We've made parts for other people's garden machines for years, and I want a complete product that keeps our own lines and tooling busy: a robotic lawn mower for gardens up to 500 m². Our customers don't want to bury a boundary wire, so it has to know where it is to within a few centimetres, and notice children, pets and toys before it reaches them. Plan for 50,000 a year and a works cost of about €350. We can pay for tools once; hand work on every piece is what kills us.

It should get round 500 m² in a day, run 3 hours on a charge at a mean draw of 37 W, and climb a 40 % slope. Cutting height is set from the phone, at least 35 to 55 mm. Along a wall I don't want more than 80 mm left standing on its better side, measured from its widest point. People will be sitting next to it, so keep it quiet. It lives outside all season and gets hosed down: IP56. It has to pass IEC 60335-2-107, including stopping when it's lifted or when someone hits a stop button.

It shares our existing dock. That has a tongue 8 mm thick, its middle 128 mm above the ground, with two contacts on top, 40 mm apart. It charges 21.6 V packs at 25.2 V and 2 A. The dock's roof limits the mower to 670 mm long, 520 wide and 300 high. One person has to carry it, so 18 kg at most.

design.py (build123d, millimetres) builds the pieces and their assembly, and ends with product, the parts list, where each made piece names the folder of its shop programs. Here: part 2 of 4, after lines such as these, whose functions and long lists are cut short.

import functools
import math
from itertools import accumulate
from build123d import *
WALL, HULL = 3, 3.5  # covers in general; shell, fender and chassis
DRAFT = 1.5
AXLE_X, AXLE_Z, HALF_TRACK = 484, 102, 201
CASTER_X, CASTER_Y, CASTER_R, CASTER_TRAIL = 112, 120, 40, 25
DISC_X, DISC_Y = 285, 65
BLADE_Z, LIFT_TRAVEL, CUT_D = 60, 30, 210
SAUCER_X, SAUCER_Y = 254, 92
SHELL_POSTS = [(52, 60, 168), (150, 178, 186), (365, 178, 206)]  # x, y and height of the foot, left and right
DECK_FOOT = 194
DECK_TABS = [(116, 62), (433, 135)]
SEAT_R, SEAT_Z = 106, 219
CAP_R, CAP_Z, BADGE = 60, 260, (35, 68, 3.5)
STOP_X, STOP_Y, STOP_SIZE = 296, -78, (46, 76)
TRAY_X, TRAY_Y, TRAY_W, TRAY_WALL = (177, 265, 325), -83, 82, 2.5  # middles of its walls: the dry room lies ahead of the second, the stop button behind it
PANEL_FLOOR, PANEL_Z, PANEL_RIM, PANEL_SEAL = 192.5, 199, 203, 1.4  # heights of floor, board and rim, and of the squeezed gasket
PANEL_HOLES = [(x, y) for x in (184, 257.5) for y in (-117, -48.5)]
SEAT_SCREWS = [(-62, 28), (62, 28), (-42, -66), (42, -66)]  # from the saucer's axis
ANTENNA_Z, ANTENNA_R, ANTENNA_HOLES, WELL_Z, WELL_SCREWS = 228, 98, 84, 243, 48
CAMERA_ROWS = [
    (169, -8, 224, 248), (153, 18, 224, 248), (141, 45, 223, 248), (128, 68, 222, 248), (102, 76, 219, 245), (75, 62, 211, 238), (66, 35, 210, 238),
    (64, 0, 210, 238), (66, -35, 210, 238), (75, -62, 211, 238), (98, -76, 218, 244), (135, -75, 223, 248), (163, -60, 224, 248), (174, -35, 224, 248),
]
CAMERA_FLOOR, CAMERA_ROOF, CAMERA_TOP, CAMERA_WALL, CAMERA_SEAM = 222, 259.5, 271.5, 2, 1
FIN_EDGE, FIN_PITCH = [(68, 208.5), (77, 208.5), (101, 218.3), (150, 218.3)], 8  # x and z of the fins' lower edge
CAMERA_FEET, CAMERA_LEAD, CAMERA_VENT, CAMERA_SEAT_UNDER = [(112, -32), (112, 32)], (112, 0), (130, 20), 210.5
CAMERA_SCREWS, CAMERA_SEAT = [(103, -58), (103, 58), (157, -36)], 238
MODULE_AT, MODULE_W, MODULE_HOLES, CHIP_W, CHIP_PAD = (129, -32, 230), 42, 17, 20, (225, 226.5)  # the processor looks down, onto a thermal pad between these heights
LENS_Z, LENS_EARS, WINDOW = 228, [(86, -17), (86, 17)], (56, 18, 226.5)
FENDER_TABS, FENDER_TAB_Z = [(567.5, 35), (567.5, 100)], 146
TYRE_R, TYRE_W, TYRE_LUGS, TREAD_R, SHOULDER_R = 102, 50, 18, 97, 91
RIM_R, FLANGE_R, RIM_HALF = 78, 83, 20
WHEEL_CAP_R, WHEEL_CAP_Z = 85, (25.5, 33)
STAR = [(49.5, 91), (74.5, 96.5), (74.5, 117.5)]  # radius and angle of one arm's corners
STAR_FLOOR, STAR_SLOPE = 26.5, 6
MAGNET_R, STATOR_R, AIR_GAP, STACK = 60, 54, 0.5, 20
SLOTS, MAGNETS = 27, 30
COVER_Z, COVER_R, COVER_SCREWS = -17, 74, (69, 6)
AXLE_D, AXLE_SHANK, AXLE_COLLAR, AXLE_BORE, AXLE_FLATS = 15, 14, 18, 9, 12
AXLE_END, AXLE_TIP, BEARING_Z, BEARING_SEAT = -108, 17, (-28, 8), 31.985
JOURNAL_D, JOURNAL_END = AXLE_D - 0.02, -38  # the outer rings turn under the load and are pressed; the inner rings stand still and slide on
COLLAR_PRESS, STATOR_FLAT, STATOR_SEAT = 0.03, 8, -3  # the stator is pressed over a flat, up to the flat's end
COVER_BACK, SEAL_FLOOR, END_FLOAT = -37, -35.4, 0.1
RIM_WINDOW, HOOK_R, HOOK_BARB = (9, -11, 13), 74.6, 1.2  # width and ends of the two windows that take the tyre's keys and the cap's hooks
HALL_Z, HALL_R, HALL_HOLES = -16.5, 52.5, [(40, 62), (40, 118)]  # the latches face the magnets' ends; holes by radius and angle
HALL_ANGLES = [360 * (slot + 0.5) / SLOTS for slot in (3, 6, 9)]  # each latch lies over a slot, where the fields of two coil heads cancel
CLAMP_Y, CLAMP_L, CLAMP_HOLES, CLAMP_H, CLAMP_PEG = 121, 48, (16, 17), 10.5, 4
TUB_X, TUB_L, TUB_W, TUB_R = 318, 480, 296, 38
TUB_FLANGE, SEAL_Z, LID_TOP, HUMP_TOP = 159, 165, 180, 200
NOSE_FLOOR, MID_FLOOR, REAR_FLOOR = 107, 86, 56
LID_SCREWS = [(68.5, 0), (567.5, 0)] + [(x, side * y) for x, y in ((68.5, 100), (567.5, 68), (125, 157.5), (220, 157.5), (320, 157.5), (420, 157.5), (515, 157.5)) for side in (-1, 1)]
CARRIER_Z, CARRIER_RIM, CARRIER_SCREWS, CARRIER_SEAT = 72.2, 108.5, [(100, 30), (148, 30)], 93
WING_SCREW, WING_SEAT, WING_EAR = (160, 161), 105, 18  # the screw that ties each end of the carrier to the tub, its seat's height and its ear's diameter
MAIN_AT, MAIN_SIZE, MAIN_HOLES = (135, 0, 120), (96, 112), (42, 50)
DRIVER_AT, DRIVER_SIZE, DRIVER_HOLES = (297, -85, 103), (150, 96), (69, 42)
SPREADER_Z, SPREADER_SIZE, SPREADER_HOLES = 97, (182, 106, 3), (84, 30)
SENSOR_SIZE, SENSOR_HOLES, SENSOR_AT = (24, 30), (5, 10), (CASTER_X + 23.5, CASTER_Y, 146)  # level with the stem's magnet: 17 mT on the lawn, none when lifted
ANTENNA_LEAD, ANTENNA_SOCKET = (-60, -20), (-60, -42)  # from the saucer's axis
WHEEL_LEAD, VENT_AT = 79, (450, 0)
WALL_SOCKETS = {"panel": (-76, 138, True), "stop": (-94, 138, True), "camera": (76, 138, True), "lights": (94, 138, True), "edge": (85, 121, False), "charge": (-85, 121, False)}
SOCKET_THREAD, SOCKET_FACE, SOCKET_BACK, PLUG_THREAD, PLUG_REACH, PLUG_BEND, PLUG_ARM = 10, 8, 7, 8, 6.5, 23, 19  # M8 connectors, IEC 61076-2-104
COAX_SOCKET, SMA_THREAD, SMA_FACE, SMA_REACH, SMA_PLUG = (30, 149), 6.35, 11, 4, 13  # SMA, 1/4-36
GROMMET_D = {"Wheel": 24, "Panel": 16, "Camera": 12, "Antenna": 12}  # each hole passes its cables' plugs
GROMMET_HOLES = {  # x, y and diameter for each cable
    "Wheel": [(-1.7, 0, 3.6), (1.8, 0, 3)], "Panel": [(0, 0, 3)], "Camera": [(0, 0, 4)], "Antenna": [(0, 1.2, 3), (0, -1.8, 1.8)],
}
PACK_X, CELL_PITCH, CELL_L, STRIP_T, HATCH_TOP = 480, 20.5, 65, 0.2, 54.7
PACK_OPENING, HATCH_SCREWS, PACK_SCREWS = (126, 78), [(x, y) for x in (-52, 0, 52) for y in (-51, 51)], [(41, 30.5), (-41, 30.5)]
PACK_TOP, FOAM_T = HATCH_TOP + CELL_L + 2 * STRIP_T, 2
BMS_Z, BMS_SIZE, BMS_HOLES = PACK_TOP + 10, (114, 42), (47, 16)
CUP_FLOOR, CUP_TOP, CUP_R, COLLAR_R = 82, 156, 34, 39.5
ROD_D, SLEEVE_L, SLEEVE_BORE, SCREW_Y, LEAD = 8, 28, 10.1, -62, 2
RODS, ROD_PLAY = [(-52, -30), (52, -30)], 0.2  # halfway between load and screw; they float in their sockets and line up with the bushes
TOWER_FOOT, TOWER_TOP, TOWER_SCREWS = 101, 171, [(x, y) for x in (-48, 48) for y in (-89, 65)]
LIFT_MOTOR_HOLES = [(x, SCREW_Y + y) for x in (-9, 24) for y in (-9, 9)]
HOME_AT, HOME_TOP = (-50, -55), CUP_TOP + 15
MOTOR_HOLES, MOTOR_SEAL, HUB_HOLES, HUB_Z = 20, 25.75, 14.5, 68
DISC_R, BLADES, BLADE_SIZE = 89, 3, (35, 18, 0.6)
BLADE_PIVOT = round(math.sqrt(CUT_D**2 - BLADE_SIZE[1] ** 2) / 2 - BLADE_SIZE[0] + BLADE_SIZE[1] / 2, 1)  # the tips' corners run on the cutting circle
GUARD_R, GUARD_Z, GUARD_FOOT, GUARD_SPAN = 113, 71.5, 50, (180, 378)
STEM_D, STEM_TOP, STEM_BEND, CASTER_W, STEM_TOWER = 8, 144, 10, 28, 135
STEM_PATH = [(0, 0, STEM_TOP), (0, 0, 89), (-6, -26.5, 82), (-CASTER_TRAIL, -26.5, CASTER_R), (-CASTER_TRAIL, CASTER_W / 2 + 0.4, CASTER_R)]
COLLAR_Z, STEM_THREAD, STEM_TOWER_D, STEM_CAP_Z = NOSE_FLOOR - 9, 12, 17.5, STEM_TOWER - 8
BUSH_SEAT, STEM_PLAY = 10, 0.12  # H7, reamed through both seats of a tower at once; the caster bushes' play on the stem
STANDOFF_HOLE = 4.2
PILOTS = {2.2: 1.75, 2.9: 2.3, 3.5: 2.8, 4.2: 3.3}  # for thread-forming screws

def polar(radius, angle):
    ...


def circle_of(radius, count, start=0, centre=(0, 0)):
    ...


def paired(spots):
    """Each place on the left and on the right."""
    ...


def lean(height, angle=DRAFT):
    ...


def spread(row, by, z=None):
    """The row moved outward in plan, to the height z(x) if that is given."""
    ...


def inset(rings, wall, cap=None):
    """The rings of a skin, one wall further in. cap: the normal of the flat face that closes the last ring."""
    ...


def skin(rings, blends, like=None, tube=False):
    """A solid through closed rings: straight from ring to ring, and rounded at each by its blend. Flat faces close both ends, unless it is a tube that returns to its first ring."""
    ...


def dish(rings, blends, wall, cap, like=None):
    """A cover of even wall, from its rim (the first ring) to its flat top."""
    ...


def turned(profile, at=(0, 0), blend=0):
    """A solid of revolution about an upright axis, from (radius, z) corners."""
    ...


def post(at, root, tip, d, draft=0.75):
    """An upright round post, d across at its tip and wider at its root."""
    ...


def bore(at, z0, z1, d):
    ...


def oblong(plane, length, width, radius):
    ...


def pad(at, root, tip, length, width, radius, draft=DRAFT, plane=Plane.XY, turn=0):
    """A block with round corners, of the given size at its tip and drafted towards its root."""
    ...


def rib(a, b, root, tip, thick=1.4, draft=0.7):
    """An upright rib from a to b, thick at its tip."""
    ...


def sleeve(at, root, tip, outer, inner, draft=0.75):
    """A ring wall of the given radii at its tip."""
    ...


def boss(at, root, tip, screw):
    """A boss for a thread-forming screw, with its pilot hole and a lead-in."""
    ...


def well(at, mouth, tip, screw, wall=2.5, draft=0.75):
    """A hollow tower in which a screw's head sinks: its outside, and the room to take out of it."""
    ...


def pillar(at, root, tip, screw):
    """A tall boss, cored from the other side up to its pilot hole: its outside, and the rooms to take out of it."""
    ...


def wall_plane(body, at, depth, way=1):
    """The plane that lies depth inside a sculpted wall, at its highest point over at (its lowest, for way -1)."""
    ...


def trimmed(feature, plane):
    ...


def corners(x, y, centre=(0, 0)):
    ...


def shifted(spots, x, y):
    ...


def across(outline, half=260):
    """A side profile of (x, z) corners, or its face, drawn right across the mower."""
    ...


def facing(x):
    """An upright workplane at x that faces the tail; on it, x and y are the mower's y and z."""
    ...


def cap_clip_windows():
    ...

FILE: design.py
def make_antenna_cap():
    foot = WELL_Z + 2.5
    with BuildPart() as cap:
        add(turned([(0, CAP_Z), (CAP_R - 1.5, CAP_Z - 0.6), (CAP_R + 0.9, CAP_Z - 0.8), (CAP_R + 1, CAP_Z - 2), (CAP_R - 0.1, CAP_Z - 2), (CAP_R - 0.25, foot),
                    (CAP_R - 1.65, foot), (CAP_R - 2, CAP_Z - 2.8), (0, CAP_Z - 2.2)]))
        add(pad((0, 0), CAP_Z - 1.2, CAP_Z + BADGE[2], BADGE[0] - 2, BADGE[1] - 2, 9, 18))
        add(pad((0, 0), CAP_Z - 4, CAP_Z + BADGE[2] - 2.2, BADGE[0] - 5.5, BADGE[1] - 5.5, 7, 18), mode=Mode.SUBTRACT)
        add(cap_clip_windows(), mode=Mode.SUBTRACT)
    return cap.part


def make_patch_antenna():
    with BuildPart() as patch:
        add([pad((0, 0), z0, z1, w, w, 5, 0) for z0, z1, w in ((0, 6, 50), (6, 10, 40))])
    return patch.part


# Camera

@functools.cache
def camera_rings():
    seam = [Vector(x, y, z) for x, y, _, z in CAMERA_ROWS]
    edge = [Vector(p.X, p.Y, r[2]) for p, r in zip(spread(seam, -1), CAMERA_ROWS)]
    floor = [Vector(128 + (p.X - 128) * 0.42, -10 + (p.Y + 10) * 0.75, CAMERA_FLOOR) for p in seam]
    return seam, edge, floor


def camera_opening(gap=0):
    return pad((0, WINDOW[2]), 20, 69.5, WINDOW[0] - 2 * gap, WINDOW[1] - 2 * gap, 7 - gap, 1, facing(0))


def fin(y, start, end):
    """One cooling fin, 9 high before the floor takes its top."""
    low = lambda x: next(a[1] + (b[1] - a[1]) * (x - a[0]) / (b[0] - a[0]) for a, b in zip(FIN_EDGE, FIN_EDGE[1:]) if x <= b[0])
    stations, grow = [(start, -1), *((x, 0) for x, _ in FIN_EDGE if start < x < end), (end, 1)], lean(9, 4.5)
    return Solid.make_loft([Wire.make_polygon([(x + way * out, y + side * (0.65 + out), low(x) + rise) for side, out, rise in ((-1, 0, 0), (1, 0, 0), (1, grow, 9), (-1, grow, 9))]) for x, way in stations], ruled=True)


def camera_fins():
    """They run fore and aft, and leave room for the lead and for the saucer."""
    runs = [(y, 68 + (y / 24) ** 2, min(148, 154 - y / 2)) for y in range(-6 * FIN_PITCH, 7 * FIN_PITCH, FIN_PITCH)]
    return [fin(y, *ends) for y, start, end in runs for ends in ([(start, end)] if abs(y) > FIN_PITCH else [(start, CAMERA_LEAD[0] - 12), (CAMERA_LEAD[0] + 10, end)])]


def module_screws():
    return corners(MODULE_HOLES, MODULE_HOLES, MODULE_AT)


def camera_pilots():
    """The holes that are drilled in the casting: place, mouth, end and screw."""
    return [(at, mouth, mouth + depth, screw) for spots, mouth, depth, screw in ((module_screws(), MODULE_AT[2], -5.6, 2.9), (LENS_EARS, LENS_Z + 2, -8.2, 2.9), (CAMERA_FEET, 217, 7.2, 3.5)) for at in spots]


@functools.cache
def camera_casting():
    """The base as it leaves the die, but for its window. It is the processor's heat sink."""
    rings, floor = list(camera_rings()), CAMERA_FLOOR + 1
    case, middle = dish(rings, [0, 2.5, 0], -CAMERA_WALL, (0, 0, 1)), inset(rings, -CAMERA_WALL / 2, (0, 0, 1))
    inside = skin([spread(middle[0], 0, 260), *middle], [0, 0, 2, 0], rings[0])
    with BuildPart() as base:
        add(case)
        add(Compound(camera_fins()) - inside)
        # Seats for processor, grommet, module and lens, wells for the top's screws, and two feet
        add([pad(MODULE_AT, floor, CHIP_PAD[0], CHIP_W + 1, CHIP_W + 1, 2, 10), post(CAMERA_LEAD, floor, CAMERA_FLOOR + WALL, GROMMET_D["Camera"] + 6, 10)])
        add([trimmed(post(at, 216, tip, 5.4, 3), wall_plane(case, at, 1.2, -1)) for spots, tip in ((module_screws(), MODULE_AT[2]), (LENS_EARS, LENS_Z + 2)) for at in spots])
        for at in CAMERA_SCREWS:
            outside, room = well(at, 214, CAMERA_SEAT, 2.9, 2, 2.5)
            add(trimmed(outside, wall_plane(case, at, 1, -1)))
            add(room, mode=Mode.SUBTRACT)
        add([post(at, floor, tip, 6.4, 4) for at in CAMERA_FEET for tip in (217, floor + 4)])
    return base.part


def make_camera_base():
    with BuildPart() as base:
        add(camera_casting())
        add([camera_opening(), bore(CAMERA_LEAD, 215, 226, GROMMET_D["Camera"]), bore(CAMERA_VENT, 221, 226, 3)], mode=Mode.SUBTRACT)
        add([bore(at, mouth, end, PILOTS[screw]) for at, mouth, end, screw in camera_pilots()], mode=Mode.SUBTRACT)
    return base.part


def make_camera_window():
    """A curved pane, flush with the case."""
    with BuildPart() as window:
        with BuildSketch(Plane.XY.offset(210)):
            with BuildLine():
                for x in (64.6, 66.6):
                    ThreePointArc((x + 1.2, -32), (x, 0), (x + 1.2, 32))
                for y in (-32, 32):
                    Line((65.8, y), (67.8, y))
            make_face()
        extrude(amount=30)
        add(camera_opening(0.05), mode=Mode.INTERSECT)
    return window.part


def camera_crown(wall):
    rows = ((105, CAMERA_ROOF - 1 - 1.5 * wall, 70.4, 126.4), (105, CAMERA_ROOF + 1.5 - 0.7 * wall, 70, 126), (109, CAMERA_TOP - wall, 30, 72))
    return Solid.make_loft([oblong(Plane((x, 0, z)), length - 1.6 * wall, width - 1.6 * wall, length / 2 - 1 - 0.8 * wall).outer_wire() for x, z, length, width in rows], ruled=True)


def camera_seam(by, rise):
    """The base's rim, moved outward and up."""
    return [p + Vector(0, 0, rise) for p in spread(camera_rings()[0], by)]


def make_camera_gasket():
    with BuildPart() as gasket:
        add(skin([camera_seam(by, rise) for by, rise in ((-0.2, 0), (-0.2, 1.35), (-1.9, 1.35), (-1.9, 0))], [0] * 4, tube=True))
    return gasket.part


def make_camera_top():
    seam = camera_seam(0, CAMERA_SEAM)
    with BuildPart() as top:
        add(dish([seam, spread(seam, -0.5, CAMERA_ROOF - 2), spread(seam, -2.5, CAMERA_ROOF)], [0, 0, 0], CAMERA_WALL, (0, 0, 1)))
        crown = camera_crown(0)
        add(crown)
        add(camera_crown(CAMERA_WALL), mode=Mode.SUBTRACT)
        for at in CAMERA_SCREWS:
            add(trimmed(boss(at, 268, CAMERA_SEAT, 2.9), wall_plane(crown, at, 1.1)) if at[0] < 140 else boss(at, CAMERA_ROOF - 1, CAMERA_SEAT, 2.9))
    return top.part


def make_vision_module():
    with BuildPart() as module:
        add([pad(MODULE_AT, MODULE_AT[2], MODULE_AT[2] + 1.6, MODULE_W, MODULE_W, 3, 0), pad(MODULE_AT, MODULE_AT[2], CHIP_PAD[1], CHIP_W, CHIP_W, 1, 0)])
        add([bore(at, MODULE_AT[2] - 1, MODULE_AT[2] + 2, 3.2) for at in module_screws()], mode=Mode.SUBTRACT)
    return module.part


def make_thermal_pad():
    with BuildPart() as gap:
        add(pad(MODULE_AT, *CHIP_PAD, CHIP_W, CHIP_W, 1, 0))
    return gap.part


def make_camera_lens():
    with BuildPart() as lens:
        add(turned([(0, 68.5), (4, 69), (6, 70), (7, 70), (7, 74), (6, 74), (6, 82), (0, 82)]).moved(Plane((0, 0, LENS_Z), x_dir=(0, 1, 0), z_dir=(1, 0, 0)).location))
        add(pad((86, 0), LENS_Z - 6, LENS_Z + 8, 8, 20, 1, 0))
        add(pad((86, 0), LENS_Z + 2, LENS_Z + 4, 8, 42, 3.9, 0))
        add([bore(at, LENS_Z, LENS_Z + 5, 3.3) for at in LENS_EARS], mode=Mode.SUBTRACT)
    return lens.part


# Drive wheel

STRETCH = 0.978  # tyres and cuffs are moulded this much smaller than their seats


def make_tyre():
    half = TYRE_W / 2
    with BuildPart() as tyre:
        side = [(RIM_R * STRETCH, RIM_HALF), (FLANGE_R + 0.3, RIM_HALF + 0.3), (FLANGE_R + 0.5, half - 2), (WHEEL_CAP_R + 0.5, half - 1.5), (WHEEL_CAP_R + 1, half), (SHOULDER_R, half), (TREAD_R, 3)]
        add(turned(side + [(r, -z) for r, z in side[::-1]]))
        for way, start in ((1, 0), (-1, 180 / TYRE_LUGS)):
            with BuildSketch(Plane.XY.offset(-way)) as root:
                Polygon((SHOULDER_R - 2, -8), (TREAD_R, -4.6), (TYRE_R, -2.9), (TYRE_R, 2.9), (TREAD_R, 4.6), (SHOULDER_R - 2, 8), align=None)
            with BuildSketch(Plane.XY.offset(way * half)) as tip:
                Polygon((SHOULDER_R - 2, -7.5), (TREAD_R - 2, -4.4), (TYRE_R - 0.6, -2.4), (TYRE_R - 0.6, 2.4), (TREAD_R - 2, 4.4), (SHOULDER_R - 2, 7.5), align=None)
            lug = loft(ruled=True, mode=Mode.PRIVATE)
            with PolarLocations(0, TYRE_LUGS, start):
                add(lug)
        for side in (-1, 1):  # keys that carry the torque when the seat is wet
            add([pad((side * (RIM_R - 0.7), 0), 0, end, 4.6, RIM_WINDOW[0] - 0.6, 0, 1) for end in (RIM_WINDOW[1] + 0.4, 6)])
    return tyre.part


def star(shrink):
    """The wheel cap's five-armed star, shrunk all round."""
    corners = [Vector(*polar(r, a + 72 * k)) for k in range(5) for r, a in STAR]
    inward = [Vector(0, 0, 1).cross((b - a).normalized()) for a, b in zip(corners, corners[1:] + corners[:1])]
    face = Face(Wire.make_polygon([p + (a + b) * (shrink / (1 + a.dot(b))) for p, a, b in zip(corners, inward[-1:] + inward, inward)]))
    return face.fillet_2d(2.5, face.vertices()).outer_wire()


def cap_pegs():
    return circle_of(COVER_SCREWS[0], 3, 12)


@functools.cache
def wheel_cap_body(wall):
    rim, crown = WHEEL_CAP_Z
    with BuildPart() as body:
        with BuildSketch(Plane.XZ):
            with BuildLine():
                Polyline((45, crown - wall), (0, crown - wall), (0, rim - 1.5 - wall), (WHEEL_CAP_R - wall, rim - 1.5 - wall), (WHEEL_CAP_R - 0.2 - wall, rim + 2 - wall))
                TangentArc((45, crown - wall), (WHEEL_CAP_R - 0.2 - wall, rim + 2 - wall), tangent=(1, 0))
            make_face()
        revolve(axis=Axis.Z)
        add(Solid.make_loft([star(STAR_SLOPE - wall * 0.45).translate((0, 0, STAR_FLOOR - wall)), star(-1 - wall * 0.45).translate((0, 0, crown + 0.5 - wall))], ruled=True), mode=Mode.SUBTRACT)
        add(post((0, 0), STAR_FLOOR - wall - 0.2, STAR_FLOOR + 3.5 - wall, 46 - wall, 35))
    return body.part


def cap_hook(side):
    """It clicks into a window of the rim, through which it is pushed back once the tyre is lifted."""
    catch, barb, under = RIM_WINDOW[2] - 0.1, HOOK_R + HOOK_BARB, WHEEL_CAP_Z[0] - 1.5
    outline = [(HOOK_R - 2.1, 32), (barb + 0.1, 32), (barb, under), (HOOK_R, under), (HOOK_R, catch), (barb, catch), (barb - 0.05, catch - 1), (HOOK_R - 0.3, catch - 5), (HOOK_R - 1.7, catch - 5)]
    hook = across([(side * x, z) for x, z in outline], 5).intersect(pad((side * HOOK_R, 0), 33, catch - 6, 10, 6.6, 0, 0.75)).solid()
    return trimmed(hook, wall_plane(wheel_cap_body(0), (side * HOOK_R, 0), 1.3))


def make_wheel_cap():
    with BuildPart() as cap:
        add(wheel_cap_body(0))
        add(wheel_cap_body(2.2), mode=Mode.SUBTRACT)
        for at in cap_pegs():
            add(trimmed(turned([(1.5, 34), (3.85, 34), (3.6, 17), (2.8, 17), (2.7, 13.5), (2.4, 13), (1.75, 13)], at), wall_plane(wheel_cap_body(0), at, 1.3)))
        add([cap_hook(side) for side in (-1, 1)])
    return cap.part


MAGNET_BORE, SPIGOT_R = MAGNET_R + 0.03, MAGNET_R  # the magnet ring is bonded in, as the warm drum grows away from it


def cover_screws():
    return circle_of(*COVER_SCREWS, 12)


def bearing_seat(mouth, floor):
    """The bore for a 6002 bearing, with its lead-in."""
    way = math.copysign(1, floor - mouth)
    return turned([(0, mouth - way), (16.5, mouth - way), (16.5, mouth), (BEARING_SEAT / 2, mouth + way * 0.5), (BEARING_SEAT / 2, floor), (0, floor)])


def rim_window(side):
    width, low, high = RIM_WINDOW
    return pad((0, (low + high) / 2), side * (RIM_R + 1), side * (HOOK_R - 0.7), width, high - low, 0, 2, facing(0))


@functools.cache
def drum_casting():
    """The drum as it leaves the die, with stock on the bores and on the cover's face."""
    side, face = RIM_HALF + 2.8, COVER_Z - 0.5
    with BuildPart() as drum:
        with BuildSketch(Plane.XZ) as section:
            Polygon((0, side), (11, side), (20, 19.5), (62.6, 19.5), (63.6, -13.5), (74.3, -13.5), (75.4, side), (FLANGE_R, side), (FLANGE_R + 0.1, RIM_HALF + 0.3), (RIM_R, RIM_HALF),
                    (RIM_R, -RIM_HALF), (FLANGE_R + 0.1, -RIM_HALF - 0.3), (FLANGE_R, -side), (75.2, -side), (74.8, face), (59.75, face), (58.8, 16.5), (20.4, 16.5), (19.8, 7.5),
                    (15.7, 7.5), (15.2, 16.5), (12.6, 16.5), (12.3, 19.4), (0, 19.4), align=None)
            fillet([v for v in section.vertices() if v.Y in (-13.5, 19.4, 16.5) and v.X > 0 and not 12.5 < v.X < 16], 1)
        revolve(axis=Axis.Z)
        add([rib(polar(62, a), polar(75, a), -14, 17, 1.5, 1.8) for a in range(42, 360, 60)])
        add([pad(at, -14, 17, 13.6, 9.6, 1.5, 1.8, turn=12 + 60 * k) for k, at in enumerate(cover_screws())])
        add([post(at, 18, -5, 4.4, 2.1) for at in cover_screws()] + [rim_window(side) for side in (-1, 1)], mode=Mode.SUBTRACT)
    return drum.part


def make_drum():
    with BuildPart() as drum:
        add(drum_casting())
        add(turned([(0, COVER_Z - 1), (74.4, COVER_Z - 1), (74.4, COVER_Z), (MAGNET_BORE + 0.5, COVER_Z), (MAGNET_BORE, COVER_Z + 0.5), (MAGNET_BORE, STACK / 2 + 1), (40, STACK / 2 + 1), (40, 0), (0, 0)]), mode=Mode.SUBTRACT)
        add(bearing_seat(7.5, BEARING_Z[1] + 9), mode=Mode.SUBTRACT)
        add([bore(at, COVER_Z, -4, 4) for at in cover_screws()], mode=Mode.SUBTRACT)
    return drum.part


@functools.cache
def cover_casting():
    """The side cover as it leaves the die, with stock on spigot, face and bores."""
    face = COVER_Z + 0.4
    with BuildPart() as cover:
        with BuildSketch(Plane.XZ) as section:
            Polygon((0, COVER_BACK), (16.6, COVER_BACK), (19.6, -30), (20, -24.5), (58, -24.5), (61, -21), (COVER_R - 0.2, -21), (COVER_R, face), (63.6, face), (63.4, COVER_Z - 1.55), (60.9, COVER_Z - 1.55), (60.6, face),
                    (60.3, -12), (57, -12), (56.4, -21.5), (20, -21.5), (19.8, -18.5), (15.7, -18.5), (15.2, -27.6), (12.7, -27.6), (12.3, SEAL_FLOOR + 0.3), (0, SEAL_FLOOR + 0.3), align=None)
            fillet([v for v in section.vertices() if v.Y in (-21.5, -24.5)], 1)
        revolve(axis=Axis.Z)
        ribs = [rib(polar(18.5, a), polar(56, a), -24, -30, 2, 3) for a in range(27, 387, 30)]
        add([r - turned([(20, -30.1), (60, -25), (60, -31), (20, -31)]) for r in ribs])
        add([post(at, -16, -22, 4.5, 3) for at in cover_screws()], mode=Mode.SUBTRACT)
    return cover.part


def make_motor_cover():
    with BuildPart() as cover:
        add(cover_casting())
        add(turned([(80, -11), (SPIGOT_R - 1, -11), (SPIGOT_R, -12.7), (SPIGOT_R, COVER_Z), (80, COVER_Z)]), mode=Mode.SUBTRACT)
        add([bearing_seat(-18.5, BEARING_Z[0] - END_FLOAT), bore((0, 0), -27, SEAL_FLOOR, 26), bore((0, 0), -30, COVER_BACK - 1, 17)], mode=Mode.SUBTRACT)
    return cover.part


AXLE_SLOT, AXLE_DRILL = (-18.4, -4), -12
AXLE_FLAT_ENDS = [CLAMP_Y - HALF_TRACK + way * CLAMP_L / 2 for way in (-1, 1)]  # the clamp lies between these two shoulders, which set the track


def stator_flat(length):
    return pad((0, -STATOR_FLAT - 1), STATOR_SEAT, STATOR_SEAT + length, 12, 2, 0, 0)


def make_axle():
    r, journal, collar, inner, outer = AXLE_SHANK / 2, JOURNAL_D / 2, (AXLE_COLLAR + COLLAR_PRESS) / 2, BEARING_Z[0] + 9, BEARING_Z[1]
    with BuildPart() as axle:
        with BuildSketch(Plane.XZ):
            Polygon((AXLE_BORE / 2, AXLE_END + 0.5), (AXLE_BORE / 2 + 0.3, AXLE_END), (r - 0.5, AXLE_END), (r, AXLE_END + 1.5), (r, JOURNAL_END - 2), (journal, JOURNAL_END), (journal, inner), (collar, inner),
                    (collar, outer - 0.5), (collar - 0.5, outer), (journal, outer), (journal, AXLE_TIP - 0.5), (journal - 0.5, AXLE_TIP), (0, AXLE_TIP), (0, AXLE_DRILL + lean(AXLE_BORE / 2, 20)), (AXLE_BORE / 2, AXLE_DRILL), align=None)
        revolve(axis=Axis.Z)
        for side in (-1, 1):
            with Locations((0, side * (AXLE_FLATS / 2 + 2), sum(AXLE_FLAT_ENDS) / 2)):
                Box(20, 4, CLAMP_L, mode=Mode.SUBTRACT)
        add(stator_flat(12), mode=Mode.SUBTRACT)
        with BuildSketch(Plane.XZ):  # the cable's way out
            with Locations((0, sum(AXLE_SLOT) / 2)):
                SlotOverall(AXLE_SLOT[1] - AXLE_SLOT[0], 8, rotation=90)
        extrude(amount=-collar - 1, mode=Mode.SUBTRACT)
    return axle.part


def make_slot_sleeve():
    """Lines the axle's slot, where the cables leave it."""
    with BuildPart() as liner:
        with BuildSketch(Plane.XZ.offset(-AXLE_BORE / 2)):
            with Locations((0, sum(AXLE_SLOT) / 2)):
                for wall, mode in ((0, Mode.ADD), (0.4, Mode.SUBTRACT)):
                    SlotOverall(AXLE_SLOT[1] - AXLE_SLOT[0] - 2 * wall, 8 - 2 * wall, rotation=90, mode=mode)
        extrude(amount=-5)
    return liner.part


def make_axle_plug():
    with BuildPart() as plug:
        add(turned([(0, -1.5), (6, -1.5), (6, 0), (4.45, 0), (4.45, 2), (4.8, 2), (4.45, 5), (4.8, 5), (4.3, 8), (0, 8)]))
        add([bore((x, y), -2, 9, d) for x, y, d in GROMMET_HOLES["Wheel"]], mode=Mode.SUBTRACT)
    return plug.part


def clamp_pegs(x=0, y=0):
    return [(x + side * CLAMP_HOLES[0], y) for side in (-1, 1)]


def make_axle_clamp():
    """Half of the block that grips an axle's flats, and centres it between flanks at 45 degrees; the axle lies along y, CLAMP_H over its back."""
    top, holes, flank = CLAMP_H - 0.4, corners(*CLAMP_HOLES), (AXLE_SHANK / 2 + 0.05) * math.sqrt(2)
    half = [(flank - depth, CLAMP_H - depth) for depth in (AXLE_FLATS / 2, 2.8)] + [(AXLE_SHANK / 2 + 0.5, CLAMP_H)]
    with BuildPart() as clamp:
        add(pad((0, 0), 0, 4, 44, CLAMP_L, 6, 3))
        add([pad((0, 0), 3, top, 22, CLAMP_L - 0.9, 2, 3)] + [post(at, 3, top, 10.6, 3) for at in holes])
        with BuildSketch(Plane.XZ):
            Polygon(*half, *((-x, z) for x, z in half[::-1]), align=None)
        extrude(amount=30, both=True, mode=Mode.SUBTRACT)
        add([post(at, 11, -1, 5.4, 3) for at in holes] + [post(at, 5, -1, CLAMP_PEG - 0.05, 3) for at in clamp_pegs()], mode=Mode.SUBTRACT)
    return clamp.part


def hall_holes():
    return [polar(*hole) for hole in HALL_HOLES]


def make_stator():
    """Slotted stator on its spider, without its coils."""
    with BuildPart() as stator:
        with BuildSketch(Plane.XY.offset(-STACK / 2)):
            Circle(STATOR_R)
            Circle(30, mode=Mode.SUBTRACT)
            with PolarLocations(STATOR_R - 8, SLOTS, 180 / SLOTS):
                Rectangle(20, 2, mode=Mode.SUBTRACT)
        extrude(amount=STACK)
        add(turned([(AXLE_COLLAR / 2, STATOR_SEAT), (14, STATOR_SEAT), (14, 0), (30, 0), (30, 3), (14, 3), (14, 7), (AXLE_COLLAR / 2, 7)]))
        add(stator_flat(7 - STATOR_SEAT).translate((0, -0.02, 0)))
        add([bore(at, -1, 4, 11) for at in circle_of(22, 6)], mode=Mode.SUBTRACT)
    return stator.part


def make_winding():
    """The coils' heads on both faces of the stack, and the posts for the sensor board."""
    with BuildPart() as winding:
        add(turned([(36, -STACK / 2), (36, -11), (51, -11), (51, -STACK / 2)]))
        add(turned([(36, STACK / 2), (36, 11), (51, 11), (51, STACK / 2)]))
        for way in (-1, 1):
            add([pad(at, way * 11, way * 14.5, 13, 6, 2, 12, turn=360 * k / SLOTS) for k, at in enumerate(circle_of(43.5, SLOTS))])
        add([pad(at, -STACK / 2, STACK / 2, 14, 2, 0, 0, turn=360 * (k + 0.5) / SLOTS) for k, at in enumerate(circle_of(43.5, SLOTS, 180 / SLOTS))])
        add([bore(at, HALL_Z, -11, 6) for at in hall_holes()])
        add([bore(at, HALL_Z, -10.5, PILOTS[2.2]) for at in hall_holes()], mode=Mode.SUBTRACT)
    return winding.part

def make_magnet_ring():
    with BuildPart() as ring_:
        with BuildSketch(Plane.XY.offset(-STACK / 2 - 1)):
            Circle(MAGNET_R)
            Circle(STATOR_R + AIR_GAP, mode=Mode.SUBTRACT)
            with PolarLocations(STATOR_R + 1, MAGNETS):
                Rectangle(4, 0.8, mode=Mode.SUBTRACT)
        extrude(amount=STACK + 2)
    return ring_.part


# Casters, from the stem's axis

def make_caster_stem():
    with BuildPart() as stem:
        with BuildLine() as path:
            FilletPolyline(*STEM_PATH, radius=STEM_BEND)
        with BuildSketch(Plane.XY.offset(STEM_TOP)):
            Circle(STEM_D / 2)
        sweep(path=path.line)
        tapped = turned([(0, 0), (2, 0), (2, STEM_THREAD), (1.65, STEM_THREAD), (1.65, STEM_THREAD + 1.5), (0, STEM_THREAD + 2.5)])
        add([tapped.moved(Plane(STEM_PATH[end], z_dir=way).location) for end, way in ((0, (0, 0, -1)), (-1, (0, -1, 0)))], mode=Mode.SUBTRACT)
        add(Solid.make_cylinder(1.5, 12, Plane((0, -6, COLLAR_Z + 4), z_dir=(0, 1, 0))), mode=Mode.SUBTRACT)  # across the trail, so that it spares the fibres that bending loads most
    return stem.part


def make_caster_half():
    """Two of these, welded face to face, make a wheel and trap its tyre."""
    side, hub = CASTER_W / 2, STEM_D / 2 + 0.12
    with BuildPart() as half:
        with BuildSketch(Plane.XZ):
            Polygon((hub, 0), (hub + 2.4, 0), (hub + 2.7, side - 3), (29.6, side - 3), (29.8, 0), (31.45, 0), (31.5, 1.5), (33, 1.5), (32.8, side - 0.6), (15.6, side - 0.6), (15.2, side - 1.3), (14.8, side - 0.6),
                    (7, side - 0.3), (6.8, side), (hub + 0.4, side), (hub + 0.12, side - 0.4), align=None)
        revolve(axis=Axis.Z)
        add([rib(polar(6, a), polar(30.4, a), side - 2, 0.5, 1.2) for a in range(0, 360, 60)])
        for a in (30, 210):  # each peg finds a socket in the other half
            add([post(polar(20, a), side - 2, -2.5, 2.4), sleeve(polar(20, -a), side - 2, 0, 2.7, 1.35, 0.6)])
    return half.part


def make_caster_tyre():
    side, seat, bead = CASTER_W / 2, 32.9 * STRETCH, 31.5 * STRETCH
    with BuildPart() as tyre:
        with BuildSketch(Plane.XZ):
            with BuildLine():
                Polyline((34, side), (seat + 0.5, side), (seat, side - 3), (seat, 1.5), (bead, 1.5), (bead, -1.5), (seat, -1.5), (seat, 3 - side), (seat + 0.5, -side), (34, -side))
                Spline((34, -side), (38.3, -8.5), (CASTER_R, 0), (38.3, 8.5), (34, side))
            make_face()
        revolve(axis=Axis.Z)
    return tyre.part


# Chassis

def tub_plan(by, root, tip, draft=DRAFT):
    """A block on the tub's outline at its rim, by further out at its root."""
    by -= lean(abs(tip - root), draft)
    return pad((TUB_X, 0), root, tip, TUB_L + 2 * by, TUB_W + 2 * by, TUB_R + by, draft)


def tub_flange():
    return tub_plan(15, TUB_FLANGE + WALL, TUB_FLANGE)


def tub_body(wall):
    step = 0.45 * wall
    under = across([(40, 40), (40, NOSE_FLOOR + wall), (186 + step, NOSE_FLOOR + wall), (200 + step, MID_FLOOR + wall), (403 + wall, MID_FLOOR + wall), (404.5 + wall, 40)])
    pockets = [pad((AXLE_X, side * 122), 50, AXLE_Z + CLAMP_H + wall, 54 + 2 * wall, 118 + 2 * wall, 8 + wall) for side in (-1, 1)]
    return tub_plan(-wall, TUB_FLANGE + WALL + bool(wall), REAR_FLOOR + wall).cut(under, *pockets)


def clamp_screws():
    return [at for side in (-1, 1) for at in corners(*CLAMP_HOLES, (AXLE_X, side * CLAMP_Y))]


def sensor_screws(x, y):
    return [(x + SENSOR_HOLES[0], y + side * SENSOR_HOLES[1]) for side in (-1, 1)]


def grommet_seat(at, face, way, d):
    """A hole, with the wall round it thinned to the grommet's groove."""
    return turned([(r, face + way * z) for r, z in ((0, -1), (d / 2, -1), (d / 2, WALL), (d / 2 + 3, WALL), (d / 2 + 4, WALL + 1), (0, WALL + 1))], at[:2])


def in_front_wall(y, z, upward=True):
    """A place on the inside of the tub's front wall. Its z points out through the wall, and its x up or down."""
    return Pos(TUB_X - TUB_L / 2 + HULL + lean(TUB_FLANGE + WALL + 1 - z), y, z) * Rot(0, -90 - DRAFT, 0) * Rot(0, 0, 180 * (not upward))


def socket_holes():
    holes = [(at, SOCKET_THREAD + 0.3) for at in WALL_SOCKETS.values()] + [(COAX_SOCKET, SMA_THREAD + 0.3)]
    return [post(at, 20, in_front_wall(*at).position.X + 1, d, 0.6).moved(facing(0).location) for at, d in holes]


@functools.cache
def tub_moulding():
    """The tub before its caster towers are reamed."""
    flange, roof, disc, cored = TUB_FLANGE + WALL, AXLE_Z + CLAMP_H, (DISC_X, DISC_Y), BUSH_SEAT / 2 - 0.3
    nose, mid, rear = (z + WALL - 1 for z in (NOSE_FLOOR, MID_FLOOR, REAR_FLOOR))
    with BuildPart() as tub:
        add([tub_body(0), tub_flange()])
        add(tub_body(HULL), mode=Mode.SUBTRACT)
        # Two lips with the gasket's groove between them, and the screws outside it
        for by in (-0.9, 5.4):
            add(tub_plan(by, flange - 1, SEAL_Z, 3) - tub_plan(by - 1.9, SEAL_Z + 1, flange - 2, 3))
        add([post(at, flange - 1, SEAL_Z, 8.6) for at in LID_SCREWS] + [post(at, TUB_FLANGE + 1, 149, 8.6) for at in LID_SCREWS])
        add([bore(at, 151, SEAL_Z, PILOTS[4.2]) for at in LID_SCREWS], mode=Mode.SUBTRACT)
        add([boss(at, TUB_FLANGE + 1, FENDER_TAB_Z, 4.2) for at in paired(FENDER_TABS)])
        # Ribs on walls and floor
        add([rib((x, side * 148), (x, side * 139), nose if x < 190 else mid, 150, 1.5).cut(tub_plan(30, flange, 50) - tub_plan(-1.5, flange + 1, 49)) for x in (165, 245, 325, 395) for side in (-1, 1)])
        add([rib((x, -144), (x, 144), mid, mid + 6) for x in (206, 380)] + [rib((206, y), (380, y), mid, mid + 5) for y in (-110, -60, -8)])
        # Caster towers
        for at in paired([(CASTER_X, CASTER_Y)]):
            add([post(at, nose, STEM_TOWER, STEM_TOWER_D)] + [rib(*shifted([polar(6.5, a), polar(17, a)], *at), nose, STEM_CAP_Z) for a in (90, 180, 270)])
            add(turned([(0, 100), (cored, 100), (cored - 0.25, (NOSE_FLOOR + STEM_TOWER) / 2), (cored, 142), (0, 142)], at), mode=Mode.SUBTRACT)
            stand, top = (SENSOR_AT[0] + SENSOR_HOLES[0], at[1]), SENSOR_AT[2] - 7.5  # a hollow pedestal for the lift sensor
            add([pad(stand, nose, top, 16, 30, 5)] + [boss(s, top - 0.5, SENSOR_AT[2], 2.9) for s in sensor_screws(SENSOR_AT[0], at[1])])
            add(pad(stand, NOSE_FLOOR - 1, top - WALL, 10, 24, 2), mode=Mode.SUBTRACT)
        # Bosses for boards, carrier and lift
        add([boss(at, nose, MAIN_AT[2], 2.9) for at in corners(*MAIN_HOLES, MAIN_AT)] + [boss(at, NOSE_FLOOR + 1, CARRIER_SEAT, 4.2) for at in paired(CARRIER_SCREWS)])
        for side, at in zip((-1, 1), paired([WING_SCREW])):  # a pillar hangs from the flange for each end of the carrier, with a web to the wall
            outside, rooms = pillar(at, flange, WING_SEAT, 4.2)
            add([outside, rib((at[0], side * (TUB_W / 2 - 2.2)), at, flange - 1, NOSE_FLOOR, 1.8)])
            add([*rooms, bore(at, WING_SEAT, flange, PILOTS[4.2])], mode=Mode.SUBTRACT)  # open right through, so that its two core pins meet
        add([boss(at, mid, SPREADER_Z, 3.5) for at in corners(*SPREADER_HOLES, DRIVER_AT)] + [boss(at, mid, TOWER_FOOT, 4.2) for at in shifted(TOWER_SCREWS, *disc)])
        add([rod_socket(at, mid, CUP_TOP - SLEEVE_L - 1 - LIFT_TRAVEL) for at in shifted(RODS, *disc)])
        add(post(disc, mid, 100, 2 * COLLAR_R - 0.2))
        add(post(disc, MID_FLOOR - 1, 101, 2 * COLLAR_R - 5.5), mode=Mode.SUBTRACT)
        # Axle pockets and battery bay
        add([post(at, roof + 2, roof + 14, 11.5) for at in clamp_screws()] + [boss(at, rear, REAR_FLOOR + 14, 3.5) for at in shifted(HATCH_SCREWS, PACK_X, 0)])
        add([bore(at, roof - 1, roof + 11.5, 6) for at in clamp_screws()], mode=Mode.SUBTRACT)
        add([post(at, roof + 1, roof - 3.5, CLAMP_PEG - 0.1) for side in (-1, 1) for at in clamp_pegs(AXLE_X, side * CLAMP_Y)])  # they set the wheels' toe
        add([post(at, REAR_FLOOR + 12.5, REAR_FLOOR + 15, 7.4) for at in shifted(HATCH_SCREWS, PACK_X, 0)])
        add([bore(at, REAR_FLOOR - 1, REAR_FLOOR + 5, PILOTS[3.5]) for at in shifted(HATCH_SCREWS, PACK_X, 0)], mode=Mode.SUBTRACT)
        add(pad((PACK_X, 0), REAR_FLOOR - 1, REAR_FLOOR + 5, *PACK_OPENING, 8), mode=Mode.SUBTRACT)
        add([grommet_seat(at, roof, 1, GROMMET_D["Wheel"]) for at in paired([(AXLE_X, WHEEL_LEAD)])] + socket_holes(), mode=Mode.SUBTRACT)
    return tub.part


def make_tub():
    with BuildPart() as tub:
        add(tub_moulding())
        add([bore(at, NOSE_FLOOR - 1, STEM_TOWER + 1, BUSH_SEAT) for at in paired([(CASTER_X, CASTER_Y)])], mode=Mode.SUBTRACT)
    return tub.part


def rod_socket(at, root, tip):
    way, r = math.copysign(1, tip - root), (ROD_D + ROD_PLAY) / 2
    return turned([(r, root), (r + 2.9, root), (r + 2.7, tip), (r + 0.5, tip), (r, tip - way * 0.5)], at)


def make_lid_gasket():
    with BuildPart() as gasket:
        with BuildSketch(Plane.XY.offset(TUB_FLANGE + WALL)):
            RectangleRounded(TUB_L + 5.6, TUB_W + 5.6, TUB_R + 2.8)
            RectangleRounded(TUB_L - 0.4, TUB_W - 0.4, TUB_R - 0.2, mode=Mode.SUBTRACT)
        extrude(amount=3.7)
        fillet(gasket.edges().group_by(Axis.Z)[-1], 1.2)
    return gasket.part


def lid_body(wall):
    return tub_plan(-2 - wall, SEAL_Z - bool(wall), LID_TOP - wall, 3).fuse(pad((266, 56), LID_TOP - 6, HUMP_TOP - wall, 202 - 2 * wall, 164 - 2 * wall, 22 - wall, 3)).clean()


def make_lid():
    flange, top = SEAL_Z + WALL, LID_TOP - 1
    with BuildPart() as lid:
        add([lid_body(0), tub_plan(15, SEAL_Z, flange)])
        add(lid_body(HULL), mode=Mode.SUBTRACT)
        add([rib((x, -143.5), (x, 143.5), top - 1, 168) for x in (125, 400, 500)] + [rib((82, -60), (554, -60), top - 1, 169)])
        add([rib((372, side * 108), (470, side * 108), top, DECK_FOOT - 0.5, 1.8) for side in (-1, 1)])  # splash walls behind the wheel arches
        add([rib((STOP_X + dx, STOP_Y - 32), (STOP_X + dx, STOP_Y + 32), top, PANEL_FLOOR - WALL - 0.3, 1.8) for dx in (-12, 12)])  # they take a blow on the stop button
        for x, y, z in paired(SHELL_POSTS):  # ears and towers that carry the shell, each between two gussets
            add(pad((x + 4, y), SEAL_Z, flange, 26, 20, 8) if z == flange else pad((x, y - math.copysign(5, y)), SEAL_Z, flange, 24, 32, 10))
            if z > flange:
                outside, room = well((x, y), SEAL_Z + 1, z, 4.2, WALL)
                add([outside] + [rib((x + dx, math.copysign(TUB_W / 2 - 4, y)), (x + dx, y), flange - 1, LID_TOP - 0.5, 2) for dx in (-4.5, 4.5)])
            else:
                add([rib((x - 4, y + dy), (TUB_X - TUB_L / 2 + 4, y + dy), flange - 1, flange + 8, 2) for dy in (-7.5, 7.5)])
            add(room if z > flange else bore((x, y), SEAL_Z - 1, flange + 1, 4.7), mode=Mode.SUBTRACT)
        add([boss(at, top, DECK_FOOT, 3.5) for at in paired(DECK_TABS)] + [boss(at, HUMP_TOP - 1, SEAT_Z - WALL, 3.5) for at in shifted(SEAT_SCREWS, SAUCER_X, SAUCER_Y)])
        add([bore(at, SEAL_Z - 1, flange + 1, 4.7) for at in LID_SCREWS], mode=Mode.SUBTRACT)
        add(bore(VENT_AT, top - HULL, LID_TOP + 1, 12), mode=Mode.SUBTRACT)
    return lid.part


def make_heat_spreader():
    with BuildPart() as plate:
        with BuildSketch():
            RectangleRounded(*SPREADER_SIZE[:2], 6)
            with Locations(corners(*SPREADER_HOLES)):
                Circle(2, mode=Mode.SUBTRACT)
            with Locations(corners(*DRIVER_HOLES)):
                Circle(STANDOFF_HOLE / 2, mode=Mode.SUBTRACT)
        extrude(amount=SPREADER_SIZE[2])
    return plate.part


# Battery, from its middle

def cell_spots():
    return [(CELL_PITCH * (i - 2.5), CELL_PITCH * j) for i in range(6) for j in (-0.5, 0.5)]


THERMISTOR, POLE_HOLE = (0, -7.5), 3


def pack_poles():
    return [(side * 2.5 * CELL_PITCH, 0) for side in (-1, 1)]


def pack_taps():
    return [(CELL_PITCH * i, 7.5) for i in range(-2, 3)]


def cell_posts(root, tip):
    return [sleeve((CELL_PITCH * i, CELL_PITCH * j), root, tip, 5.05, 3.8) for i in range(-2, 3) for j in (-1, 0, 1) if not (abs(i) == 2 and j)]


def make_battery_hatch():
    floor, length = HATCH_TOP - 1, 5 * CELL_PITCH + 19
    with BuildPart() as hatch:
        add(pad((0, 0), HATCH_TOP, HATCH_TOP - WALL, 145, 114, 10))
        add(pad((0, 0), floor, HATCH_TOP + 8, length + 3.2, PACK_OPENING[1] - 1.4, 7.5, 1))
        add(pad((0, 0), HATCH_TOP + 9, HATCH_TOP, length, PACK_OPENING[1] - 4.8, 6, 1), mode=Mode.SUBTRACT)
        add(cell_posts(floor, HATCH_TOP + 7) + [boss(at, floor, HATCH_TOP + 12, 3.5) for at in paired(PACK_SCREWS)] + [post(at, floor, REAR_FLOOR, 8) for at in HATCH_SCREWS])
        add([rib((side * 45, y), (side * 61, y), floor, HATCH_TOP + 7) for side in (-1, 1) for y in (-20.4, 20.4)])
        add([post(at, HATCH_TOP - 4, REAR_FLOOR + 1, 4) for at in HATCH_SCREWS], mode=Mode.SUBTRACT)
    return hatch.part


def make_hatch_gasket():
    with BuildPart() as gasket:
        with BuildSketch():
            RectangleRounded(PACK_OPENING[0] + 14, PACK_OPENING[1] + 14, 15)
            RectangleRounded(*PACK_OPENING, 8, mode=Mode.SUBTRACT)
        extrude(amount=FOAM_T)
    return gasket.part


def make_cell_holder():
    top = PACK_TOP + 2.5
    with BuildPart() as holder:
        add(pad((0, 0), top, PACK_TOP, 124.6, PACK_OPENING[1] - 1.4, 7.5))
        add(cell_posts(PACK_TOP + 1, PACK_TOP - 7) + [rib((x, -20), (x, 20), PACK_TOP + 1, PACK_TOP - 7) for x in (-61.4, 61.4)])
        add([boss(at, top - 1, BMS_Z, 2.9) for at in corners(*BMS_HOLES)])
        for at in paired(PACK_SCREWS):
            outside, room = well(at, top - 1, HATCH_TOP + 12, 3.5)
            add(outside)
            add(room, mode=Mode.SUBTRACT)
        add([bore(at, PACK_TOP - 1, top + 1, 4) for at in pack_poles()] + [bore(at, PACK_TOP - 1, top + 1, 2) for at in [*pack_taps(), THERMISTOR]], mode=Mode.SUBTRACT)
    return holder.part


STRIP_W = 7


def make_cell_link():
    """Joins one pair of cells to the next."""
    with BuildPart() as link:
        with BuildSketch():
            RectangleRounded(CELL_PITCH + STRIP_W, CELL_PITCH + STRIP_W, 2)
            Circle((CELL_PITCH - STRIP_W) / 2, mode=Mode.SUBTRACT)
        extrude(amount=STRIP_T)
    return link.part


def make_end_link():
    with BuildPart() as link:
        with BuildSketch():
            RectangleRounded(STRIP_W + 2, CELL_PITCH + STRIP_W, 2)
            Circle(1.2, mode=Mode.SUBTRACT)
        extrude(amount=STRIP_T)
    return link.part


# Cutter and lift, from the disc's axis

def nut_screws():
    return [(x, SCREW_Y) for x in (-8, 8)]


def make_motor_cup():
    under = CUP_TOP - WALL
    with BuildPart() as cup:
        with BuildSketch(Plane.XY.offset(under)):
            with Locations(*RODS, (0, SCREW_Y)):
                Circle(9)
            with Locations(nut_screws()):
                Circle(7)
            with Locations(HOME_AT):
                Circle(7)
            Circle(COLLAR_R + 5)
            make_hull()
        extrude(amount=WALL)
        add([post((0, 0), under + 1, CUP_FLOOR, 2 * CUP_R), sleeve((0, 0), under + 1, under - 10, COLLAR_R - 0.1, COLLAR_R - 2)])
        add(post((0, 0), CUP_TOP + 1, CUP_FLOOR + WALL, 2 * CUP_R - 5.2), mode=Mode.SUBTRACT)
        add(sleeve((0, 0), CUP_FLOOR + WALL + 0.5, CUP_FLOOR + WALL - 1.15, MOTOR_SEAL + 1, MOTOR_SEAL - 1, 3), mode=Mode.SUBTRACT)  # for the O-ring under the motor
        for at in RODS:  # sleeves for the guide bushes
            add(post(at, under + 1, CUP_TOP - SLEEVE_L, 15))
            add(bore(at, CUP_TOP - SLEEVE_L - 1, CUP_TOP + 1, SLEEVE_BORE), mode=Mode.SUBTRACT)
        add([rib(polar(38, a), polar(53, a), CUP_TOP - 1, CUP_TOP + 6) for a in (196, 224, 254, 286, 316, 344)] + [sleeve((0, 0), CUP_TOP - 1, CUP_TOP + 6, 38.5, 36.5)])
        add([post(at, under + 1, under - 6, 6) for at in nut_screws()])
        add([bore(at, under - 7, CUP_TOP + 1, PILOTS[2.9]) for at in nut_screws()] + [bore((0, SCREW_Y), under - 7, CUP_TOP + 1, 10.4)], mode=Mode.SUBTRACT)
        add(post(HOME_AT, CUP_TOP - 1, HOME_TOP, 9.5))
        add([bore(HOME_AT, HOME_TOP - 3, HOME_TOP + 1, 6.15), post(HOME_AT, under - 1, HOME_TOP - 5.5, 5)], mode=Mode.SUBTRACT)
        add([bore(at, CUP_FLOOR - 1, CUP_FLOOR + 4, 4.5) for at in circle_of(MOTOR_HOLES, 6)] + [bore((0, 0), CUP_FLOOR - 1, CUP_FLOOR + 4, 22.2)], mode=Mode.SUBTRACT)
    return cup.part


def home_board():
    """Where the home sensor's board lies: its sensor over the cup's magnet."""
    return HOME_AT[0] + 8, HOME_AT[1], TOWER_TOP + 7


def make_lift_tower():
    middle, roof = (0, -12), TOWER_TOP - WALL
    with BuildPart() as tower:
        add([pad(middle, TOWER_FOOT, TOWER_TOP, 147, 135, 32, 1), pad(middle, TOWER_FOOT, TOWER_FOOT + WALL, 156, 168, 28)])
        add(pad(middle, TOWER_FOOT - 1, roof, 142, 130, 29.5, 1), mode=Mode.SUBTRACT)
        add([rod_socket(at, roof + 1, CUP_TOP + 1) for at in RODS])
        add([boss(at, TOWER_TOP - 1, home_board()[2], 2.9) for at in sensor_screws(*home_board()[:2])] + [sleeve((0, 10), TOWER_TOP - 1, TOWER_TOP + 3, 26, 24)])
        add([bore(at, TOWER_FOOT - 1, TOWER_FOOT + 4, 4.7) for at in TOWER_SCREWS], mode=Mode.SUBTRACT)
        add([bore(at, roof - 1, TOWER_TOP + 1, d) for at, d in [((0, 10), 44), ((0, SCREW_Y), 12.2), (HOME_AT, 12), *((at, 3.4) for at in LIFT_MOTOR_HOLES)]], mode=Mode.SUBTRACT)
    return tower.part


def bellows_line(cuff=COLLAR_R * STRETCH):
    low, high, folds = MID_FLOOR + HULL, CUP_TOP - WALL, 3
    pitch = (high - low - 24) / folds
    inner = [(cuff, low), (cuff, low + 10), (COLLAR_R - 0.1, low + 12)]
    for k in range(folds):
        inner += [(COLLAR_R + 6, low + 12 + pitch * (k + 0.5)), (COLLAR_R - 0.1, low + 12 + pitch * (k + 1))]
    return inner + [(cuff, high - 10), (cuff, high)]


def make_bellows():
    with BuildPart() as bellows:
        with BuildSketch(Plane.XZ):
            Polygon(*[(r + 1.4, z) for r, z in bellows_line(COLLAR_R - 0.1)], *bellows_line()[::-1], align=None)
        revolve(axis=Axis.Z)
    return bellows.part


def fence(side, section):
    """A section of (y, z) corners, drawn forward from the disc's axis to the guard's front."""
    return Solid.extrude(Face(Wire.make_polygon([(0, side * y, z) for y, z in section])), (GUARD_SPAN[0] - DISC_X, 0, 0))


def make_guard():
    top, front, rear, hub = GUARD_Z + 2.5, GUARD_SPAN[0] - DISC_X, GUARD_SPAN[1] - DISC_X, bore((0, 0), 30, 80, 150)
    skirt = [(GUARD_R - 2, top), (GUARD_R - 0.6, top - 1.5), (GUARD_R, GUARD_FOOT), (GUARD_R - 2.4, GUARD_FOOT), (GUARD_R - 3, GUARD_Z)]
    with BuildPart() as guard:
        with BuildSketch(Plane.XZ):
            Polygon((14, CUP_FLOOR), (38, CUP_FLOOR), (50, top), *skirt, (49.2, GUARD_Z), (37.2, CUP_FLOOR - 2.5), (31.2, CUP_FLOOR - 2.5), (31, 70), (29.4, 70), (29.2, CUP_FLOOR - 2.5), (14, CUP_FLOOR - 2.5), align=None)
        revolve(axis=Axis.Z)
        # Ahead of the axis two straight fences take the skirt's place, so that the grass comes in upright over the whole cut
        add(across([(-130, 40), (0, 40), (0, 80), (-130, 80)]).cut(hub), mode=Mode.SUBTRACT)
        add([fence(side, [(0, top), *skirt, (0, GUARD_Z)]).cut(bore((0, 0), 30, 80, 140)) for side in (-1, 1)])
        add(bore((CASTER_X - DISC_X, CASTER_Y - DISC_Y), 40, 80, 2 * (CASTER_TRAIL + CASTER_R + 5)), mode=Mode.SUBTRACT)  # room for the caster to swivel
        under = turned([(0, 60), (51, 60), (51, top - 1.5), (49.6, top - 1.2), (37.6, CUP_FLOOR - 1.2), (0, CUP_FLOOR - 1.2)])
        add([rib(polar(42, a), polar(140 if a in (135, 225) else GUARD_R - 9, a), top - 1, top + 5).cut(under) for a in range(15, 360, 30)])
        # The skirt is open to the rear, and steps up towards it
        add([across([(-130, 40), (front + 0.8, 40), (front, GUARD_Z), (-130, GUARD_Z)]), across([(-62, 40), (-58, 40), (-59, 63), (-61, 63)]).cut(hub),
             across([(130, 40), (48, 40), (48, GUARD_FOOT), (56, GUARD_FOOT + 3.5), (rear - 0.5, GUARD_FOOT + 5), (rear, GUARD_Z - 1), (130, GUARD_Z - 1)]).cut(hub)], mode=Mode.SUBTRACT)
        add([bore(at, 78, CUP_FLOOR + 1, 4.5 if k % 2 else 9) for k, at in enumerate(circle_of(MOTOR_HOLES, 6))], mode=Mode.SUBTRACT)
    return guard.part


def blade_spots():
    return circle_of(BLADE_PIVOT, BLADES, 90)


def make_disc():
    face = BLADE_Z + 1.5
    with BuildPart() as disc:
        with BuildSketch(Plane.XZ):
            Polygon((7, HUB_Z - WALL), (33, HUB_Z - WALL), (40, face), (DISC_R, face), (DISC_R - 0.2, face + 6), (DISC_R - 2, face + 6), (DISC_R - 2.2, face + WALL), (40.7, face + WALL), (35, HUB_Z - 0.6),
                    (34.8, 74), (33.2, 74), (33, HUB_Z), (22.1, HUB_Z), (22, HUB_Z + 3), (20.25, HUB_Z + 3), (20.15, HUB_Z), (7, HUB_Z), align=None)
        revolve(axis=Axis.Z)
        add([rib(polar(41, a), polar(DISC_R - 1.5, a), face + 2, face + 5.5) for a in range(0, 360, 60)])
        add([post(at, face + 2, face + 8.5, 10) for at in blade_spots()] + [post(at, face + 1, BLADE_Z + 1, 12) for at in blade_spots()])
        add([bore(at, BLADE_Z, BLADE_Z + 8.6, 5) for at in blade_spots()] + [bore(at, 60, HUB_Z + 1, 4.5) for at in circle_of(HUB_HOLES, 4, 45)], mode=Mode.SUBTRACT)
    return disc.part


SHAFT_D, SHAFT_FLAT, HUB_L = 8, 3, 11


def shaft_section(play):
    with BuildSketch() as section:
        Circle(SHAFT_D / 2 + play)
        with Locations((SHAFT_FLAT + play + 2, 0)):
            Rectangle(4, 10, mode=Mode.SUBTRACT)
    return section.sketch


def hub_blank():
    with BuildPart() as hub:
        Cylinder(20, 5, align=(Align.CENTER, Align.CENTER, Align.MIN))
        Cylinder(9, HUB_L, align=(Align.CENTER, Align.CENTER, Align.MIN))
        extrude(shaft_section(0.03), HUB_L, mode=Mode.SUBTRACT)
    return hub.part


def make_disc_hub():
    with BuildPart() as hub:
        add(hub_blank())
        with PolarLocations(HUB_HOLES, 4, 45):
            Hole(2)
    return hub.part


BLADE_BEVEL, BLADE_EYE = 25, 6.2


def make_blade():
    """Its pivot on the origin, its tip towards +x; both long edges cut."""
    length, width, thick = BLADE_SIZE
    run = thick / math.tan(math.radians(BLADE_BEVEL))
    with BuildPart() as blade:
        with BuildSketch(facing(-width / 2)):
            Polygon((-width / 2, 0), (width / 2, 0), (width / 2 - run, thick), (run - width / 2, thick), align=None)
        extrude(amount=length)
        Hole(BLADE_EYE / 2)
    return blade.part


def make_blade_screw():
    """Its shoulder seats on z = 0; the thread points up."""
    with BuildPart() as screw:
        add(turned([(0, -3.6), (4.2, -3.6), (4.8, -3), (4.8, -1), (2.9, -1), (2.9, 0), (1.55, 0), (1.55, 1), (2, 1), (2, 6.1), (1.6, 6.5), (0, 6.5)]))
        with BuildSketch(Plane.XY.offset(-3.6)):
            RegularPolygon(1.5, 6, major_radius=False)
        extrude(amount=1.8, mode=Mode.SUBTRACT)
    return screw.part


def make_blade_motor():
    """Its face on z = 0; the shaft points down."""
    with BuildPart() as motor:
        add(turned([(4.1, -2.5), (11, -2.5), (11, 0), (28.5, 0), (28.5, 8), (28, 8), (28, 50), (28.5, 50), (28.5, 57), (27.5, 58), (0, 58), (0, 52), (4.1, 52)]))
        add([bore(at, 0, 8, 4) for at in circle_of(MOTOR_HOLES, 6)], mode=Mode.SUBTRACT)
    return motor.part


def make_blade_shaft():
    shoulder = HUB_Z + HUB_L - CUP_FLOOR - WALL
    with BuildPart() as shaft:
        add(bore((0, 0), shoulder, 51.9, SHAFT_D))
        extrude(shaft_section(0).moved(Pos(0, 0, shoulder)), 0.5 - HUB_L)
        add(bore((0, 0), shoulder - HUB_L, shoulder + 0.5, 4), mode=Mode.SUBTRACT)
    return shaft.part


def make_lift_motor():
    """Worm gear motor, its face on z = 0 and its screw on the axis."""
    with BuildPart() as motor:
        add([pad((8, 0), 0, 22, 46, 32, 3, 0), bore((0, 0), -2, 0, 12)])
        add([Solid.make_cylinder(r, length, Plane((x, -3, 12.5), z_dir=(1, 0, 0))) for r, x, length in ((12.2, 31, 31), (10.5, 62, 9))])
        add([bore((x, y - SCREW_Y), 0, 6, 3) for x, y in LIFT_MOTOR_HOLES] + [bore((0, 0), -3, 15, 8.1)], mode=Mode.SUBTRACT)
    return motor.part


def make_lift_screw():
    with BuildPart() as screw:
        add(turned([(0, 14.9), (4, 14.9), (4, -59), (3, -60), (0, -60)]))
    return screw.part


def make_lift_nut():
    with BuildPart() as nut_:
        add(turned([(4, 3.5), (11, 3.5), (11, 0), (5.1, 0), (5.1, -11.5), (4, -11.5)]))
        add([bore(at, -1, 4, 3.5) for at in circle_of(8, 4)], mode=Mode.SUBTRACT)
    return nut_.part


# Circuit boards, bare

def bare_board(outline, holes, d=3.2):
    with BuildPart() as board:
        with BuildSketch():
            add(outline)
            with Locations(holes):
                Circle(d / 2, mode=Mode.SUBTRACT)
        extrude(amount=1.6)
    return board.part


def make_main_board():
    return bare_board(oblong(Plane.XY, *MAIN_SIZE, 3), corners(*MAIN_HOLES))


def make_driver_board():
    return bare_board(oblong(Plane.XY, *DRIVER_SIZE, 3), corners(*DRIVER_HOLES))


def make_protection_board():
    with BuildSketch() as outline:
        RectangleRounded(*BMS_SIZE, 3)
        with Locations(pack_poles()):
            Circle(POLE_HOLE / 2, mode=Mode.SUBTRACT)
    return bare_board(outline.sketch, corners(*BMS_HOLES))


def make_sensor_board():
    return bare_board(oblong(Plane.XY, *SENSOR_SIZE, 2), sensor_screws(0, 0))


def make_antenna_board():
    with BuildSketch() as outline:
        Circle(ANTENNA_R)
        with Locations(circle_of(WELL_SCREWS, 3, 15) + SEAT_SCREWS):  # for the saucer's pillars, and for the driver
            Circle(5, mode=Mode.SUBTRACT)
        with Locations(ANTENNA_LEAD):
            Circle(GROMMET_D["Antenna"] / 2, mode=Mode.SUBTRACT)
    return bare_board(outline.sketch, circle_of(ANTENNA_HOLES, 4, 45))


def make_hall_board():
    with BuildSketch() as outline:
        with BuildLine():
            arcs = [CenterArc((0, 0), r, HALL_ANGLES[0] - 6, HALL_ANGLES[-1] - HALL_ANGLES[0] + 12) for r in (32, HALL_R + 3)]
            for end in (0, 1):
                Line(arcs[0] @ end, arcs[1] @ end)
        make_face()
    return bare_board(outline.sketch, hall_holes(), 2.4)


def make_panel_board():
    return bare_board(oblong(Plane(((TRAY_X[0] + TRAY_X[1]) / 2, TRAY_Y, 0)), TRAY_X[1] - TRAY_X[0] - 4.5, TRAY_W - 4.5, 3), PANEL_HOLES)


# Standard parts

def tube_of(outer, inner, z0, z1):
    with BuildPart() as part:
        add(turned([(inner / 2, z0), (outer / 2, z0), (outer / 2, z1), (inner / 2, z1)]))
    return part.part


def headed(profile, recess):
    """A screw from its outline, with the recess for its driver."""
    with BuildPart() as screw:
        add(turned(profile))
        add(recess, mode=Mode.SUBTRACT)
    return screw.part


def cross_recess(d, top):
    return [pad((0, 0), top + 0.1, top * 0.45, d * 0.6, d * 0.16, 0, 8, turn=a) for a in (0, 90)]


def hex_recess(across_flats, top, depth):
    return Solid.extrude(Face(Wire.make_polygon([(x, y, top - depth) for x, y in circle_of(across_flats / math.sqrt(3), 6)])), (0, 0, depth + 1))
